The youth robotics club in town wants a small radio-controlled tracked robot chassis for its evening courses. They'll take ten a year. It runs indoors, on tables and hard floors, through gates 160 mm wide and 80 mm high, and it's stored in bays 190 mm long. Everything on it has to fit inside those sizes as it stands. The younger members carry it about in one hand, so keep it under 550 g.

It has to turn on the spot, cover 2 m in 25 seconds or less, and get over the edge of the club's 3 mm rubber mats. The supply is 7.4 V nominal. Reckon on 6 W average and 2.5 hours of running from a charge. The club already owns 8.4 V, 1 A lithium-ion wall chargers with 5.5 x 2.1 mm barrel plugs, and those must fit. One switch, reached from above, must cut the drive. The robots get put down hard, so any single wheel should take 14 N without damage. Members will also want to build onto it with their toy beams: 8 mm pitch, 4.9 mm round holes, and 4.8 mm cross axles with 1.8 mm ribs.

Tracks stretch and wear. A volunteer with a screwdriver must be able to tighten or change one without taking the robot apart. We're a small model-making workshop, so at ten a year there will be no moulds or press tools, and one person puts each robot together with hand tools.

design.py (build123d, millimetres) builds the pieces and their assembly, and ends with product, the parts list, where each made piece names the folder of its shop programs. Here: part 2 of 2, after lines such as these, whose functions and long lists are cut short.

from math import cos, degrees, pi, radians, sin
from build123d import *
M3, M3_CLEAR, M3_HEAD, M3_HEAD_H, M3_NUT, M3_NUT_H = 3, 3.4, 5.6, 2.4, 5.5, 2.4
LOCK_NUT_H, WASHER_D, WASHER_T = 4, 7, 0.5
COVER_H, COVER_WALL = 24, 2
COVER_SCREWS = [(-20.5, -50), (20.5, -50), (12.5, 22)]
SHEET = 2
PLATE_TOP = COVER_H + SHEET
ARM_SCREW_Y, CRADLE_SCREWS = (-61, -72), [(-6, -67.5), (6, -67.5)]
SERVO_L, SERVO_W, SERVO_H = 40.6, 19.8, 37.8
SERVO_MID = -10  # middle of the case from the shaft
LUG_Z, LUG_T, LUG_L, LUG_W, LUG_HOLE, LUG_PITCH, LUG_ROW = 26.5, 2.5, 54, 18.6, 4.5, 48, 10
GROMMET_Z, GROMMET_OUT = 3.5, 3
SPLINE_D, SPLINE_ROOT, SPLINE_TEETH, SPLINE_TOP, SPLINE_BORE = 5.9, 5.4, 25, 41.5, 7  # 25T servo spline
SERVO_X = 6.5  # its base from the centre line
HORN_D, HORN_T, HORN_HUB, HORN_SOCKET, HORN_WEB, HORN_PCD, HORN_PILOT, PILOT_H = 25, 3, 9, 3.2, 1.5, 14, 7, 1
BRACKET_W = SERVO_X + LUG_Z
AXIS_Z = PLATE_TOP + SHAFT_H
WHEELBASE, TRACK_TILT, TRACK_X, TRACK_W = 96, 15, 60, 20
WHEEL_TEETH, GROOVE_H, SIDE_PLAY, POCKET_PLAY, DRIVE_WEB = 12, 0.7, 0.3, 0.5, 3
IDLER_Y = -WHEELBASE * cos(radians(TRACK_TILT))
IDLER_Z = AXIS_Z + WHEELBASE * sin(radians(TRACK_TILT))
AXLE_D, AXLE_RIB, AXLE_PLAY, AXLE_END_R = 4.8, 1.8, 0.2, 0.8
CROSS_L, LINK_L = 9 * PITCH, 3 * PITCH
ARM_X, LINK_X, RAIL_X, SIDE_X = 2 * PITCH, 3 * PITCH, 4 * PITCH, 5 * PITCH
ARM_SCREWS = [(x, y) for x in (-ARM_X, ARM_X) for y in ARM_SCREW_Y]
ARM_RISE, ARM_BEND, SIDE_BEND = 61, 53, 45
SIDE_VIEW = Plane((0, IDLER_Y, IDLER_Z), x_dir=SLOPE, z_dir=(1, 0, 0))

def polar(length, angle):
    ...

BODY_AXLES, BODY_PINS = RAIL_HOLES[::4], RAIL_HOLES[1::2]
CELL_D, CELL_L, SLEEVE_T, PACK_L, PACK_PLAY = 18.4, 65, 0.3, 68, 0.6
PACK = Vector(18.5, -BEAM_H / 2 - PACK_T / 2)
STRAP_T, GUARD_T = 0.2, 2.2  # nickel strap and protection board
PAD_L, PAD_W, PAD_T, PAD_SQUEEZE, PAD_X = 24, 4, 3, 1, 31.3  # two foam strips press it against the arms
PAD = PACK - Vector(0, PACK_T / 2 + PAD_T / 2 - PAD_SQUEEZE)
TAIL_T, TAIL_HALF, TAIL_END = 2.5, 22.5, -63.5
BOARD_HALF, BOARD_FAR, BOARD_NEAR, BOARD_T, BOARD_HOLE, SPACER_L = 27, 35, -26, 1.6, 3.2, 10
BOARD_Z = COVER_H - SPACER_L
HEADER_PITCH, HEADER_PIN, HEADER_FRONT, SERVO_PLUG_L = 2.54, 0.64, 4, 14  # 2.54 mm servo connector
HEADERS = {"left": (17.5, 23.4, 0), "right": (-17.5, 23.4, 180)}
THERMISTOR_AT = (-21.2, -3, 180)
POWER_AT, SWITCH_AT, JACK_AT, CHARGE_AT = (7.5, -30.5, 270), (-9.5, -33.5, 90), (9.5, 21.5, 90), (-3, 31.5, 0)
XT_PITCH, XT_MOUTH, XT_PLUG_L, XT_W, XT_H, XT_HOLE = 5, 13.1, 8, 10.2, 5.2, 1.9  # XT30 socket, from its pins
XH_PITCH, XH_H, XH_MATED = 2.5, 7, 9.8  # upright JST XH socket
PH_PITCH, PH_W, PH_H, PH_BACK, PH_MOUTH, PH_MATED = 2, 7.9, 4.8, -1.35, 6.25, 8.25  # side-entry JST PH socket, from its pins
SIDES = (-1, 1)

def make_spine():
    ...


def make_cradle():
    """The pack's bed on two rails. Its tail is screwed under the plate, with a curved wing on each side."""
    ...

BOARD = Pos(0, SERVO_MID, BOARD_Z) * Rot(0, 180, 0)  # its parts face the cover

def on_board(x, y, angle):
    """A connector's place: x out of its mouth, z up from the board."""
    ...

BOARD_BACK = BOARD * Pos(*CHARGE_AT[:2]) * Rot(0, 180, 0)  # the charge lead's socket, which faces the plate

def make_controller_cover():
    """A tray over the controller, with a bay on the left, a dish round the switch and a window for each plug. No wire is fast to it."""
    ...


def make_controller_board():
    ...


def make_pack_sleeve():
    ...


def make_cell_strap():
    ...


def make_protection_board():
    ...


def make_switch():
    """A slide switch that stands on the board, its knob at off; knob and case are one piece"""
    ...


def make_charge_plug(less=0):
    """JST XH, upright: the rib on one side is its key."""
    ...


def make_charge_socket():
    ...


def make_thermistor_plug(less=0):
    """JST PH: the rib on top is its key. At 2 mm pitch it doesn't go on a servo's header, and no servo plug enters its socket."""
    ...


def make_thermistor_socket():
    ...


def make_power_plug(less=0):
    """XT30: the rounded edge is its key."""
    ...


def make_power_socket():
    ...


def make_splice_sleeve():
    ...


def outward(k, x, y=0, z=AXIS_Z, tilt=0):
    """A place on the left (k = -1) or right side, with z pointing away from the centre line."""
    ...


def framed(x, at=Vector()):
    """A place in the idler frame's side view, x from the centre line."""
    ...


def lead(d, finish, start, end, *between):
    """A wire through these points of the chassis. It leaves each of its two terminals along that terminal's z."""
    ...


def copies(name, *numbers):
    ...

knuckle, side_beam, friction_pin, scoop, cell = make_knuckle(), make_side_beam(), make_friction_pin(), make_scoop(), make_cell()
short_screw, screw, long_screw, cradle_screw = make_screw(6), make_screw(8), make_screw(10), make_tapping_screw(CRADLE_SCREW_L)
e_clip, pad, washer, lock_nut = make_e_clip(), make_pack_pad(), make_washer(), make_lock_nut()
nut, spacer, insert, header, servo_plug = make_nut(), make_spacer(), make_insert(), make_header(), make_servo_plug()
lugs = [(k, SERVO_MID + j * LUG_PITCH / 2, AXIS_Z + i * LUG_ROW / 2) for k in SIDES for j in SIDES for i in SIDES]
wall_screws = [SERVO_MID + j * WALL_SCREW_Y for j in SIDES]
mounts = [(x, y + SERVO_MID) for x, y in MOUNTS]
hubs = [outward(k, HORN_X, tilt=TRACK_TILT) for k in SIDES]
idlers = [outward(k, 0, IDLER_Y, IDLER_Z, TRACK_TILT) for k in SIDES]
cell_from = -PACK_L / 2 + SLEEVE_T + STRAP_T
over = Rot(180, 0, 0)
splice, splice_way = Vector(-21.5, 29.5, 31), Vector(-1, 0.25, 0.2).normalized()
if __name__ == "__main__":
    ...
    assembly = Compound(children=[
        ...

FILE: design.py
        *[framed(k * SIDE_X) * side_beam for k in SIDES],  # Side beam
        *[framed(k * (RAIL_X + SIDE_X) / 2, at) * friction_pin for k in SIDES for at in BODY_PINS],  # Friction pin
        Pos() * make_cradle(),  # Cradle-1
        framed(0) * make_spine(),  # Spine-1
        *[framed(k * ARM_X, BODY_AXLES[0]) * Rot(0, 0, ARM_RISE) * scoop for k in SIDES],  # Scoop
        *[framed(k * PAD_X, PAD) * pad for k in SIDES],  # Pack pad
        framed(0, PACK) * make_pack_sleeve(),  # Pack sleeve-1
        framed(cell_from, PACK + Vector(CELL_D / 2, 0)) * cell,  # Plus cell-1
        framed(cell_from + CELL_L, PACK - Vector(CELL_D / 2, 0)) * over * cell,  # Minus cell-1
        framed(cell_from - STRAP_T, PACK) * make_cell_strap(),  # Cell strap-1
        framed(cell_from + CELL_L, PACK) * make_protection_board(),  # Protection board-1
        Pos() * make_controller_cover(),  # Controller cover-1
        BOARD * make_controller_board(),  # Controller board-1
        on_board(*SWITCH_AT) * make_switch(),  # Power switch-1
        *[on_board(*place) * header for place in HEADERS.values()],  # Header
        *[on_board(*place) * servo_plug for place in HEADERS.values()],  # Three-way plug
        on_board(*THERMISTOR_AT) * make_thermistor_socket(),  # Thermistor socket-1
        on_board(*THERMISTOR_AT) * make_thermistor_plug(),  # Thermistor plug-1
        BOARD_BACK * make_charge_socket(),  # Charge lead socket-1
        BOARD_BACK * make_charge_plug(),  # Charge lead plug-1
        on_board(*POWER_AT) * make_power_socket(),  # Power socket-1
        on_board(*POWER_AT) * make_power_plug(),  # Power plug-1
        Plane(splice, z_dir=splice_way).location * make_splice_sleeve(),  # Splice sleeve-1
        *[outward(k, BRACKET_W + LUG_T + WASHER_T, y, z) * long_screw for k, y, z in lugs],  # Lug screw
        *[outward(k, BRACKET_W + LUG_T, y, z) * washer for k, y, z in lugs],  # Washer
        *[outward(k, BRACKET_W - SHEET, y, z) * over * lock_nut for k, y, z in lugs],  # Lock nut
        *[outward(-1, SHEET, y) * nut for y in wall_screws],  # Nut
        *[outward(1, SHEET, y) * screw for y in wall_screws],  # Wall screw
        *[Pos(x, y, PLATE_TOP + SHEET) * screw for x, y in mounts],  # Bracket screw
        *[Pos(x, y, BOARD_Z) * spacer for x, y in mounts],  # Spacer
        *[Pos(x, y, BOARD_Z - BOARD_T) * over * short_screw for x, y in mounts],  # Board screw
        *[Pos(x, y, COVER_H) * insert for x, y in COVER_SCREWS],  # Insert
        *[Pos(x, y, PLATE_TOP) * short_screw for x, y in COVER_SCREWS],  # Cover screw
        *[Pos(x, y, PLATE_TOP) * over * insert for x, y in ARM_SCREWS],  # Foot insert
        *[Pos(x, y, COVER_H - WASHER_T) * washer for x, y in ARM_SCREWS],  # Foot washer
        *[Pos(x, y, COVER_H - WASHER_T) * over * short_screw for x, y in ARM_SCREWS],  # Foot screw
        *[Pos(x, y, COVER_H - TAIL_T) * over * cradle_screw for x, y in CRADLE_SCREWS],  # Cradle screw
        *[hub * Pos(0, 0, PILOT_H) * screw for hub in hubs],  # Horn screw
        *[hub * Pos(polar(HORN_PCD / 2, angle)) * Pos(0, 0, DRIVE_WEB) * short_screw for hub in hubs for angle in range(0, 360, 90)],  # Wheel screw
    ])

    RIGHT, LEFT, UP, DOWN = [1, 0, 0], [-1, 0, 0], [0, 0, 1], [0, 0, -1]
    OUT = {1: LEFT, 2: RIGHT}  # copy 1 is on the left, copy 2 on the right
    IN = {1: RIGHT, 2: LEFT}
    SERVOS = {1: "Red servo-1", 2: "Black servo-1"}
    SERVO = "continuous-rotation hobby servo, standard size, metal gears, two ball bearings, 4.8 to 6 V, 2 A and 0.98 N m at stall, 72 rpm"
    BATTERY = "Li-ion battery pack 2S 18650, 7.4 V 2.6 Ah, with balancing protection board (5 A, 4.25 V a cell, charge only at 0 to 50 C), load lead, charge lead and a thermistor on each cell"
    GREY, WHITE = "#b4bcc2 plastic", "#e4e8ee plastic"
    RED, BLACK, BLUE, GREEN, PALE = "#e0404a plastic", "black plastic", "#3f62c8 plastic", "#1f7060 plastic", "white plastic"
    THICK, BUNDLE, THIN = 2.2, 1.6, 1  # wires of 18, 22 and 26 AWG

    def put(names, way=None, travel=0):
        return {"put": names, **({"from": way, "travel": travel} if way else {})}

    def thread(depth, at):
        return {"male": False, "d": M3, "pitch": 0.5, "from": list(at), "to": [at.X, at.Y, at.Z - depth]}

    def into(place, out, across, up):
        """A wire's terminal in the back of a plug."""
        return on_board(*place) * Pos(out, across, up) * Rot(0, 90, 0)

    def three_way(name, pin):
        return into(HEADERS[name], HEADER_FRONT + SERVO_PLUG_L, pin * HEADER_PITCH, HEADER_PITCH / 2)

    def into_thermistor(pin):
        return into(THERMISTOR_AT, PH_MATED, pin * PH_PITCH, PH_H / 2)

    def into_power(pin):
        return into(POWER_AT, XT_MOUTH + XT_PLUG_L, pin * XT_PITCH / 2, XT_H / 2)

    def into_charge(pin):
        return BOARD_BACK * Pos(pin * XH_PITCH, 0, XH_MATED)

    def charge_loop(pin):
        """The bundle's slack turns back behind the cover's nose, and goes down through the plate's notch."""
        return [(x + pin * 1.8, y, z) for x, y, z in ((5.5, 28, 46), (6, 32.2, 44.2), (6, 34, 40), (5.5, 32.2, 35.8), (4.5, 28, 34), (3.5, 23.4, 32), (3, 21.5, 27.5))]

    def from_servo(k, wire):
        return Plane((k * (SERVO_X + GROMMET_Z), SERVO_MID + SERVO_L / 2 + GROMMET_OUT, AXIS_Z + wire * 1.2), z_dir=(0, 1, 0)).location

    def from_pack(along, up):
        """The leads slant out of the sleeve's open end, toward the block."""
        return Plane(framed(PACK_L / 2 - SLEEVE_T, PACK + Vector(along, up)).position, z_dir=(1, 1, 0.2)).location

    product = {
        "name": "TrackWalker 7.4 tracked hobby robot",
        "yearly": 10,
        "pieces": {
            "Centre plate": {"folder": "centre_plate", "material": "aluminium 5052-H32", "finish": "black paint"},
            "Red bracket": {"folder": "servo_bracket", "material": "aluminium 5052-H32", "finish": "#b8323a paint"},
            "Black bracket": {"folder": "servo_bracket", "material": "aluminium 5052-H32", "finish": "black paint"},
            "Drive wheel": {"folder": "drive_wheel", "material": "PA12", "finish": GREY},
            "Idler wheel": {"folder": "idler_wheel", "material": "PA12", "finish": GREY},
            "Idler pin": {"folder": "idler_pin", "material": "ABS", "finish": "#dcc9a0 plastic"},
            "Stub axle": {"folder": "stub_axle", "material": "free-cutting steel 11SMnPb30", "finish": "#74746e phosphated steel"},
            "Centre block": {"folder": "centre_block", "material": "PA12", "finish": "#a39c88 plastic"},
            "Idler arm": {"folder": "idler_arm", "material": "ABS", "finish": WHITE},
            "End connector": {"folder": "end_connector", "material": "PA12", "finish": WHITE},
            "Side beam": {"folder": "side_beam", "material": "PA12", "finish": "#a3aeb8 plastic"},
            "Spine": {"folder": "spine", "material": "PA12", "finish": BLACK},
            "Joiner": {"folder": "joiner", "material": "PA12", "finish": GREY},
            "Knuckle": {"folder": "knuckle", "material": "PA12", "finish": GREY},
            "Scoop": {"folder": "scoop", "material": "PA12", "finish": GREY},
            "Cradle": {"folder": "cradle", "material": "PA12", "finish": GREY},
            "Controller cover": {"folder": "controller_cover", "material": "PA12", "finish": "#c8ced4 plastic"},
            "Controller board": {"folder": "controller_board", "material": "FR4", "finish": "green"},
            "Track": {"bought": "endless rubber track of the 8 mm toy system, 20 wide, 36 ribs and teeth, 280 long unstretched", "material": "rubber NR", "finish": "black rubber"},
            **{name: {"bought": f"cross axle of the 8 mm toy system, {AXLE_D} x {length}", "material": "acetal (POM)", "finish": GREY} for name, length in (("Cross axle", CROSS_L), ("Link axle", LINK_L))},
            "Friction pin": {"bought": "friction pin of the 8 mm toy system, 4.8 x 16", "material": "acetal (POM)", "finish": BLACK},
            "Pack pad": {"bought": f"self-adhesive foam strip {PAD_L} x {PAD_W} x {PAD_T}", "material": "foam", "finish": "black foam"},
            "Red servo": {"bought": SERVO, "finish": "#b8323a paint", "material": "PA6", "grams": 48},
            "Black servo": {"bought": SERVO, "finish": "#26282a plastic", "material": "PA6", "grams": 48},
            "Servo output": {"bought": SERVO, "finish": "brass", "material": "brass C360", "grams": 5, "threads": [thread(SPLINE_BORE, Vector(0, 0, SPLINE_TOP))]},
            "Servo horn": {"bought": "servo disc horn 25T, 25 x 3 mm, 4 x M3 on 14 mm", "finish": "#40302a paint", "material": "aluminium 6061-T6", "grams": 3.5,
                           "threads": [thread(HORN_T, polar(HORN_PCD / 2, angle)) for angle in range(0, 360, 90)]},
            "Pack sleeve": {"bought": BATTERY, "finish": "#1050c0 plastic", "material": "PVC", "grams": 3},
            **{name: {"bought": BATTERY, "finish": "steel", "grams": 45} for name in ("Plus cell", "Minus cell")},
            "Cell strap": {"bought": BATTERY, "finish": "nickel", "grams": 0.4},
            "Protection board": {"bought": BATTERY, "finish": "green plastic", "grams": 3},
            "Power switch": {"bought": "slide switch for boards, 6 A 28 V DC, pins at 4.7 mm", "finish": BLACK, "grams": 1.5},
            "Header": {"bought": "right-angle pin header 1 x 3, 2.54 mm, 3 A", "finish": BLACK, "grams": 0.3},
            "Three-way plug": {"bought": "keyed servo plug, 3 ways, 2.54 mm, 3 A", "finish": BLACK, "grams": 0.5},
            "Thermistor socket": {"bought": "JST S3B-PH-K-S socket", "finish": PALE, "grams": 0.3},
            "Thermistor plug": {"bought": "JST PHR-3 plug", "finish": PALE, "grams": 0.2},
            "Charge lead socket": {"bought": "JST B3B-XH-A socket", "finish": PALE, "grams": 0.5},
            "Charge lead plug": {"bought": "JST XHP-3 plug", "finish": PALE, "grams": 0.4},
            "Power socket": {"bought": "XT30PW-M socket, 15 A", "finish": "yellow plastic", "grams": 1.3},
            "Power plug": {"bought": "XT30U-F plug, 15 A", "finish": "yellow plastic", "grams": 1.1},
            "Splice sleeve": {"bought": "heat-shrink sleeve 2.4 x 8", "finish": BLACK, "grams": 0.05},
            "E-clip": {"bought": "DIN6799 3.2"},
            # Lug screws have nylon-insert nuts; every other metal thread is set with a thread-locking fluid that spares plastics.
            "Lug screw": {"bought": "ISO7045 M3x10"},
            **{name: {"bought": "ISO7045 M3x8"} for name in ("Wall screw", "Bracket screw", "Horn screw")},
            **{name: {"bought": "ISO7045 M3x6"} for name in ("Board screw", "Cover screw", "Wheel screw", "Foot screw")},
            "Cradle screw": {"bought": "TAPPING 2.9x13"},
            **{name: {"bought": "ISO7089 M3"} for name in ("Washer", "Foot washer")},
            "Lock nut": {"bought": "ISO10511 M3"},
            "Nut": {"bought": "ISO4032 M3"},
            **{name: {"bought": "INSERT M3x4"} for name in ("Insert", "Foot insert")},
            "Spacer": {"bought": "hexagon spacer M3 x 10, tapped through", "finish": "brass", "material": "brass C360", "grams": 1.6, "threads": [thread(SPACER_L, Vector(0, 0, SPACER_L))]},
        },
        "bodies": {
            "chassis": ["Centre plate-1"],
            **{f"{side} drive": [f"Servo output-{n}", f"Servo horn-{n}", f"Drive wheel-{n}", f"Horn screw-{n}", *copies("Wheel screw", *range(4 * n - 3, 4 * n + 1))] for n, side in ((1, "left"), (2, "right"))},
            **{f"{side} idler": [f"Idler wheel-{n}"] for n, side in ((1, "left"), (2, "right"))},
        },
        "joins": [
            *[join for n in OUT for join in (
                [f"Idler pin-{n}", f"Idler arm-{n}", "glue"],  # ABS cement
                [f"Stub axle-{n}", f"Idler pin-{n}", "glue"],  # epoxy
                [f"Pack pad-{n}", "Cradle-1", "glue"],  # by its own adhesive
                # push fits, which come apart again
                *[[name, f"Idler arm-{n}", "press"] for name in ("Joiner-1", "Joiner-2", "Cross axle-1")],
                [f"Link axle-{n}", f"End connector-{n}", "press"],
                [f"Cross axle-{n + 1}", "Spine-1", "press"],
                *[[pin, eye, "snap"] for pin in copies("Friction pin", 2 * n - 1, 2 * n) for eye in ("Cradle-1", f"Side beam-{n}")])],
            # the knurled inserts are melted in
            *[[name, "Controller cover-1", "press"] for name in copies("Insert", 1, 2, 3)],
            *[[name, f"Idler arm-{n}", "press"] for n in OUT for name in copies("Foot insert", 2 * n - 1, 2 * n)],
            *[["Cell strap-1", cell, "weld"] for cell in ("Plus cell-1", "Minus cell-1")],
            *[[name, "Controller board-1", "solder"] for name in (*copies("Header", 1, 2), "Thermistor socket-1", "Charge lead socket-1", "Power socket-1", "Power switch-1")],
            # the plugs hold by their spring contacts and are pulled by hand
            *[[f"Three-way plug-{n}", f"Header-{n}", "press"] for n in OUT],
            ["Thermistor plug-1", "Thermistor socket-1", "press"],
            ["Charge lead plug-1", "Charge lead socket-1", "press"],
            ["Power plug-1", "Power socket-1", "press"],
        ],
        "joints": [
            {"name": f"{side} {wheel}", "type": "hinge", "on": "chassis", "moves": f"{side} {wheel}", "at": [k * x, y, z], "axis": RIGHT}
            for k, side in zip(SIDES, ("left", "right")) for wheel, x, y, z in (("drive", SERVO_X + SERVO_H, 0, AXIS_Z), ("idler", TRACK_X, IDLER_Y, IDLER_Z))
        ],
        "couples": [{"follows": f"{side} idler", "drive": f"{side} drive", "between": [f"Drive wheel-{n}", f"Idler wheel-{n}"], "belt": f"Track-{n}"} for n, side in ((1, "left"), (2, "right"))],
        # The servos at their 5.8 V. Weight on a 30 degree slope asks 0.02 N m of each, the tracks slip on the floor at 0.04,
        # and a run goes slack only beyond 0.08. A blocked track skips its teeth before the servo stalls.
        # The rated torque holds for short spells; such a servo keeps up about 0.3 N m.
        "drives": [{"joint": f"{side} drive", "by": [SERVOS[n], f"Servo output-{n}"], "rated": 0.55, "peak": 0.94, "speed": 400} for n, side in ((1, "left"), (2, "right"))],
        # U3's program is no part of this design
        # Rails: pack 7.4 V (8.4 V full), 5 A, by the thick pair to J1, then fuse F1 and the slide switch, which is the stop.
        #   5.8 V, 5 A from the step-down converter U1, for both servos (2 A each at stall).
        #   3.3 V, 0.5 A from U2, which the switch feeds directly, for the radio controller U3; IO1 reads the pack's voltage.
        # Left servo: header J2, pulses from IO6, by red, green and blue wires. Right servo: header J3, pulses from IO7, by blue, black and white wires.
        # Charge: an 8.4 V, 1 A Li-ion wall charger plugs into the jack J7 in the far wall, with the switch off. Its current passes fuse F2, diode D4
        #   and J4, whose plug stays in, then the bundle's red and black wires and the pack's protection board, which cuts it on over-voltage,
        #   over-current, heat or frost, and balances the cells. Both leads lie behind that board: no bare cell tap leaves the pack.
        # Thermistors: one by the bundle's blue wire to IO4; the other by thin red and white wires to the JST PH socket J5 and IO3, the green one their screen.
        # Only the two servo plugs are alike, and their headers have the same pin-out.
        "cables": [
            lead(THICK, RED, from_pack(10, 6), into_power(1), (37, -79.5, 38.5), (35, -71, 41), (28, -64, 42), (17, -58, 41), (0.5, -55, 39.5), (-12, -53, 39), (-22, -54.5, 36),
                 (-28.5, -59.5, 28), (-28.5, -64, 18.5), (-23.5, -68.5, 11.5), (-15, -69, 9.5)),
            lead(THICK, BLACK, from_pack(6, 6), into_power(-1), (37.5, -81.5, 42), (38, -72, 43.5), (31, -64, 44.5), (23, -57, 43.5), (11, -52, 42), (-3.5, -53, 42), (-15, -56, 40.5),
                 (-23, -59.5, 35.5), (-25.5, -62, 27), (-25, -66.5, 19), (-20, -72, 12.5), (-10.5, -71, 10)),
            lead(BUNDLE, RED, from_pack(15.5, 3), into_charge(-1), (36, -79.5, 32.5), (32, -71.5, 34), (25.5, -63, 36), (16, -55.5, 38), (8, -48, 37.5), (3, -39.5, 41), (3.3, -31, 45.5),
                 (3.3, -10, 46), (3.3, 8, 46), (3, 18, 46), *charge_loop(-1)),
            lead(BUNDLE, BLUE, from_pack(13, 3.5), into_charge(0), (37, -80, 36), (34, -73, 37), (23, -66.5, 38), (15, -59, 39), (5, -51, 38.5), (2.5, -41, 43), (4.2, -31, 47.2),
                 (4.3, -10, 47.6), (4.3, 8, 47.6), (4.7, 18, 46.8), *charge_loop(0)),
            lead(BUNDLE, BLACK, from_pack(13, 0.5), into_charge(1), (38, -82.5, 34), (35.5, -72.5, 33.5), (28, -62.5, 34), (18.5, -53.5, 36), (10.5, -47, 37), (6, -39, 41),
                 (5.2, -31, 45.5), (5.2, -10, 46), (5.2, 8, 46), (6.4, 18, 46), *charge_loop(1)),
            lead(THIN, RED, from_pack(16, 0), into_thermistor(0), (37.5, -82, 29.5), (38.5, -69, 32),
                 (35, -58, 25), (29, -48, 22), (30.5, -38, 20), (31.5, -30, 18), (35, -24, 15.5), (40, -21, 13), (41, -15.5, 10.5)),
            lead(THIN, GREEN, from_pack(14.5, -1.3), into_thermistor(-1), (38, -83.5, 31), (35, -69.5, 31),
                 (30.5, -58.5, 26), (27, -49, 20.5), (30.5, -39.5, 18), (31.5, -31, 16), (35, -23.5, 13.5), (42, -20, 11.5), (43, -12.5, 11)),
            lead(THIN, PALE, from_pack(12.5, -1.3), into_thermistor(1), (38.5, -85, 32.5), (34, -70, 31.5),
                 (29, -59.5, 26), (26.5, -50, 22), (30.5, -39.5, 22), (31.5, -30, 20), (34.5, -23, 19), (40, -20, 18), (41.5, -16.5, 13)),
            lead(THIN, RED, from_servo(-1, 1), three_way("left", 0), (-12, 19, 42), (-16.5, 25, 42), (-22.5, 30, 41), (-29, 31.5, 39), (-34, 29, 33), (-35, 25, 23.5), (-41, 19.5, 17.5),
                 (-41.5, 15, 13)),
            lead(THIN, BLUE, from_servo(-1, -1), three_way("left", -1), (-11, 20, 37), (-13.5, 26, 32), *[splice + along * splice_way for along in (-2, 0, 8, 10)], (-36.5, 29, 32), (-40, 20, 27),
                 (-43, 14, 19), (-42, 11.5, 13)),
            lead(THIN, GREEN, from_servo(-1, 0), three_way("left", 1), (-6, 20, 39), (0, 26, 34), (-3, 31, 28), (-12, 32, 19), (-26, 30, 14), (-38.5, 25.5, 12.5), (-41, 19.5, 11.5)),
            lead(THIN, BLUE, from_servo(1, 1), three_way("right", 0), (13, 18.5, 41.5), (18, 23, 39), (23, 27.5, 35), (27, 29, 27), (33, 26, 18), (40.5, 22, 13), (41, 17.5, 11.5)),
            lead(THIN, PALE, from_servo(1, 0), three_way("right", 1), (12.5, 18, 40), (19, 21.5, 37), (25, 25, 33), (31, 25, 26), (38, 20.5, 20.5), (43, 14, 16)),
            lead(THIN, BLACK, from_servo(1, -1), three_way("right", -1), (13, 18.5, 38.5), (18, 23, 35), (24, 27, 31), (29.5, 27, 25), (37.5, 23.5, 19), (41, 18.5, 14)),
        ],
        "order": [
            put(["Centre plate-1"]),
            put(["Red bracket-1"], UP, 30),
            put(["Black bracket-1"], UP, 30),
            put(copies("Wall screw", 1, 2), RIGHT, 12),
            put(copies("Nut", 1, 2), LEFT, 6),
            put(copies("Bracket screw", 1, 2, 3, 4), UP, 30),
            put(copies("Spacer", 1, 2, 3, 4), DOWN, 6),
            *[step for n in OUT for step in (
                put([SERVOS[n], f"Servo output-{n}"], UP, 30),
                put(copies("Washer", *range(4 * n - 3, 4 * n + 1)), OUT[n], 12),
                put(copies("Lug screw", *range(4 * n - 3, 4 * n + 1)), OUT[n], 15),
                put(copies("Lock nut", *range(4 * n - 3, 4 * n + 1)), IN[n], 7))],
            {"group": "idler frame", "steps": [
                put(["Idler arm-1"]),
                put(copies("Joiner", 1, 2), RIGHT, 60),
                put(["Idler arm-2"], RIGHT, 20),
                put(copies("Foot insert", 1, 2, 3, 4), DOWN, 8),
                put(["Centre block-1"], [0, 1, 0], 25),
                put(["Cross axle-1"], RIGHT, 60),
                *[step for n in OUT for step in (put([f"End connector-{n}"], OUT[n], 20), put([f"Link axle-{n}"], OUT[n], 12), put([f"Knuckle-{n}"], OUT[n], 20))]]},
            put(["@idler frame"], UP, 40),
            put(copies("Foot washer", 1, 2, 3, 4), DOWN, 5),
            put(copies("Foot screw", 1, 2, 3, 4), DOWN, 15),
            {"group": "body", "steps": [
                put(["Cradle-1"]),
                put(["Spine-1"], list(-SIDE_VIEW.y_dir), 15),
                put(copies("Scoop", 1, 2), list(-SIDE_VIEW.y_dir), 25),
                put(copies("Cross axle", 2, 3), RIGHT, 80),
                *[put(copies("Friction pin", 2 * n - 1, 2 * n), OUT[n], 12) for n in OUT],
                put(copies("Pack pad", 1, 2), list(SIDE_VIEW.y_dir), 15),
                put(["Pack sleeve-1", "Plus cell-1", "Minus cell-1", "Cell strap-1", "Protection board-1"], [0, 0.6, 0.8], 25)]},
            put(["@body"], DOWN, 60),
            put(copies("Cradle screw", 1, 2), DOWN, 15),
            *[put([f"Side beam-{n}"], OUT[n], 12) for n in OUT],
            {"group": "controller", "steps": [
                put(["Controller board-1"]),
                put([*copies("Header", 1, 2), "Thermistor socket-1", "Power socket-1", "Power switch-1"], DOWN, 10),
                put(["Charge lead socket-1"], UP, 10),
                put(["Charge lead plug-1"], UP, 10)]},
            put(["@controller"], DOWN, 15),
            put(copies("Board screw", 1, 2, 3, 4), DOWN, 15),
            {"group": "cover", "steps": [put(["Controller cover-1"]), put(copies("Insert", 1, 2, 3), UP, 8)]},
            put(["@cover"], DOWN, 35),
            put(copies("Cover screw", 1, 2, 3), UP, 35),
            put(["Splice sleeve-1"], list(splice_way), 15),
            put(["Three-way plug-1"], LEFT, 15),
            put(["Three-way plug-2", "Thermistor plug-1"], RIGHT, 15),
            *[step for n in OUT for step in (
                put([f"Servo horn-{n}"], OUT[n], 8),
                put([f"Horn screw-{n}"], OUT[n], 12),
                put([f"Drive wheel-{n}"], OUT[n], 8),
                put(copies("Wheel screw", *range(4 * n - 3, 4 * n + 1)), OUT[n], 25),
                put([f"Idler pin-{n}"], OUT[n], 20),
                put([f"Stub axle-{n}"], OUT[n], 30),
                put([f"Idler wheel-{n}"], OUT[n], 25),
                {"put": [f"E-clip-{n}"], "path": [list(Plane(idlers[n - 1]).x_dir * -6), [10 * way for way in OUT[n]]]},
                {"put": [f"Track-{n}"], "in_place": "wound"})],  # stretched over the wheels as a closed loop
            put(["Power plug-1"], [0, -1, 0], 10),
        ],
        "show": [
            {"move": {"left drive": 540, "right drive": 540}, "seconds": 1.8, "steady": True},
            {"move": {"left drive": 990, "right drive": 720}, "seconds": 1.4, "steady": True},
            {"move": {"left drive": 540, "right drive": 1170}, "seconds": 1.4, "steady": True},
            {"move": {"left drive": 90, "right drive": 720}, "seconds": 1.4, "steady": True},
        ],
        "spec": {"grams": 430, "size": [143, None, None], "volts": 7.4, "watts": 6, "run_hours": 2.5,
                 # three times its weight on one wheel
                 "loads": [{"on": wheel, "newtons": 14, "way": [0, -sin(radians(TRACK_TILT)), -cos(radians(TRACK_TILT))]} for wheel in ("Idler wheel-1", "Drive wheel-1")]},
    }
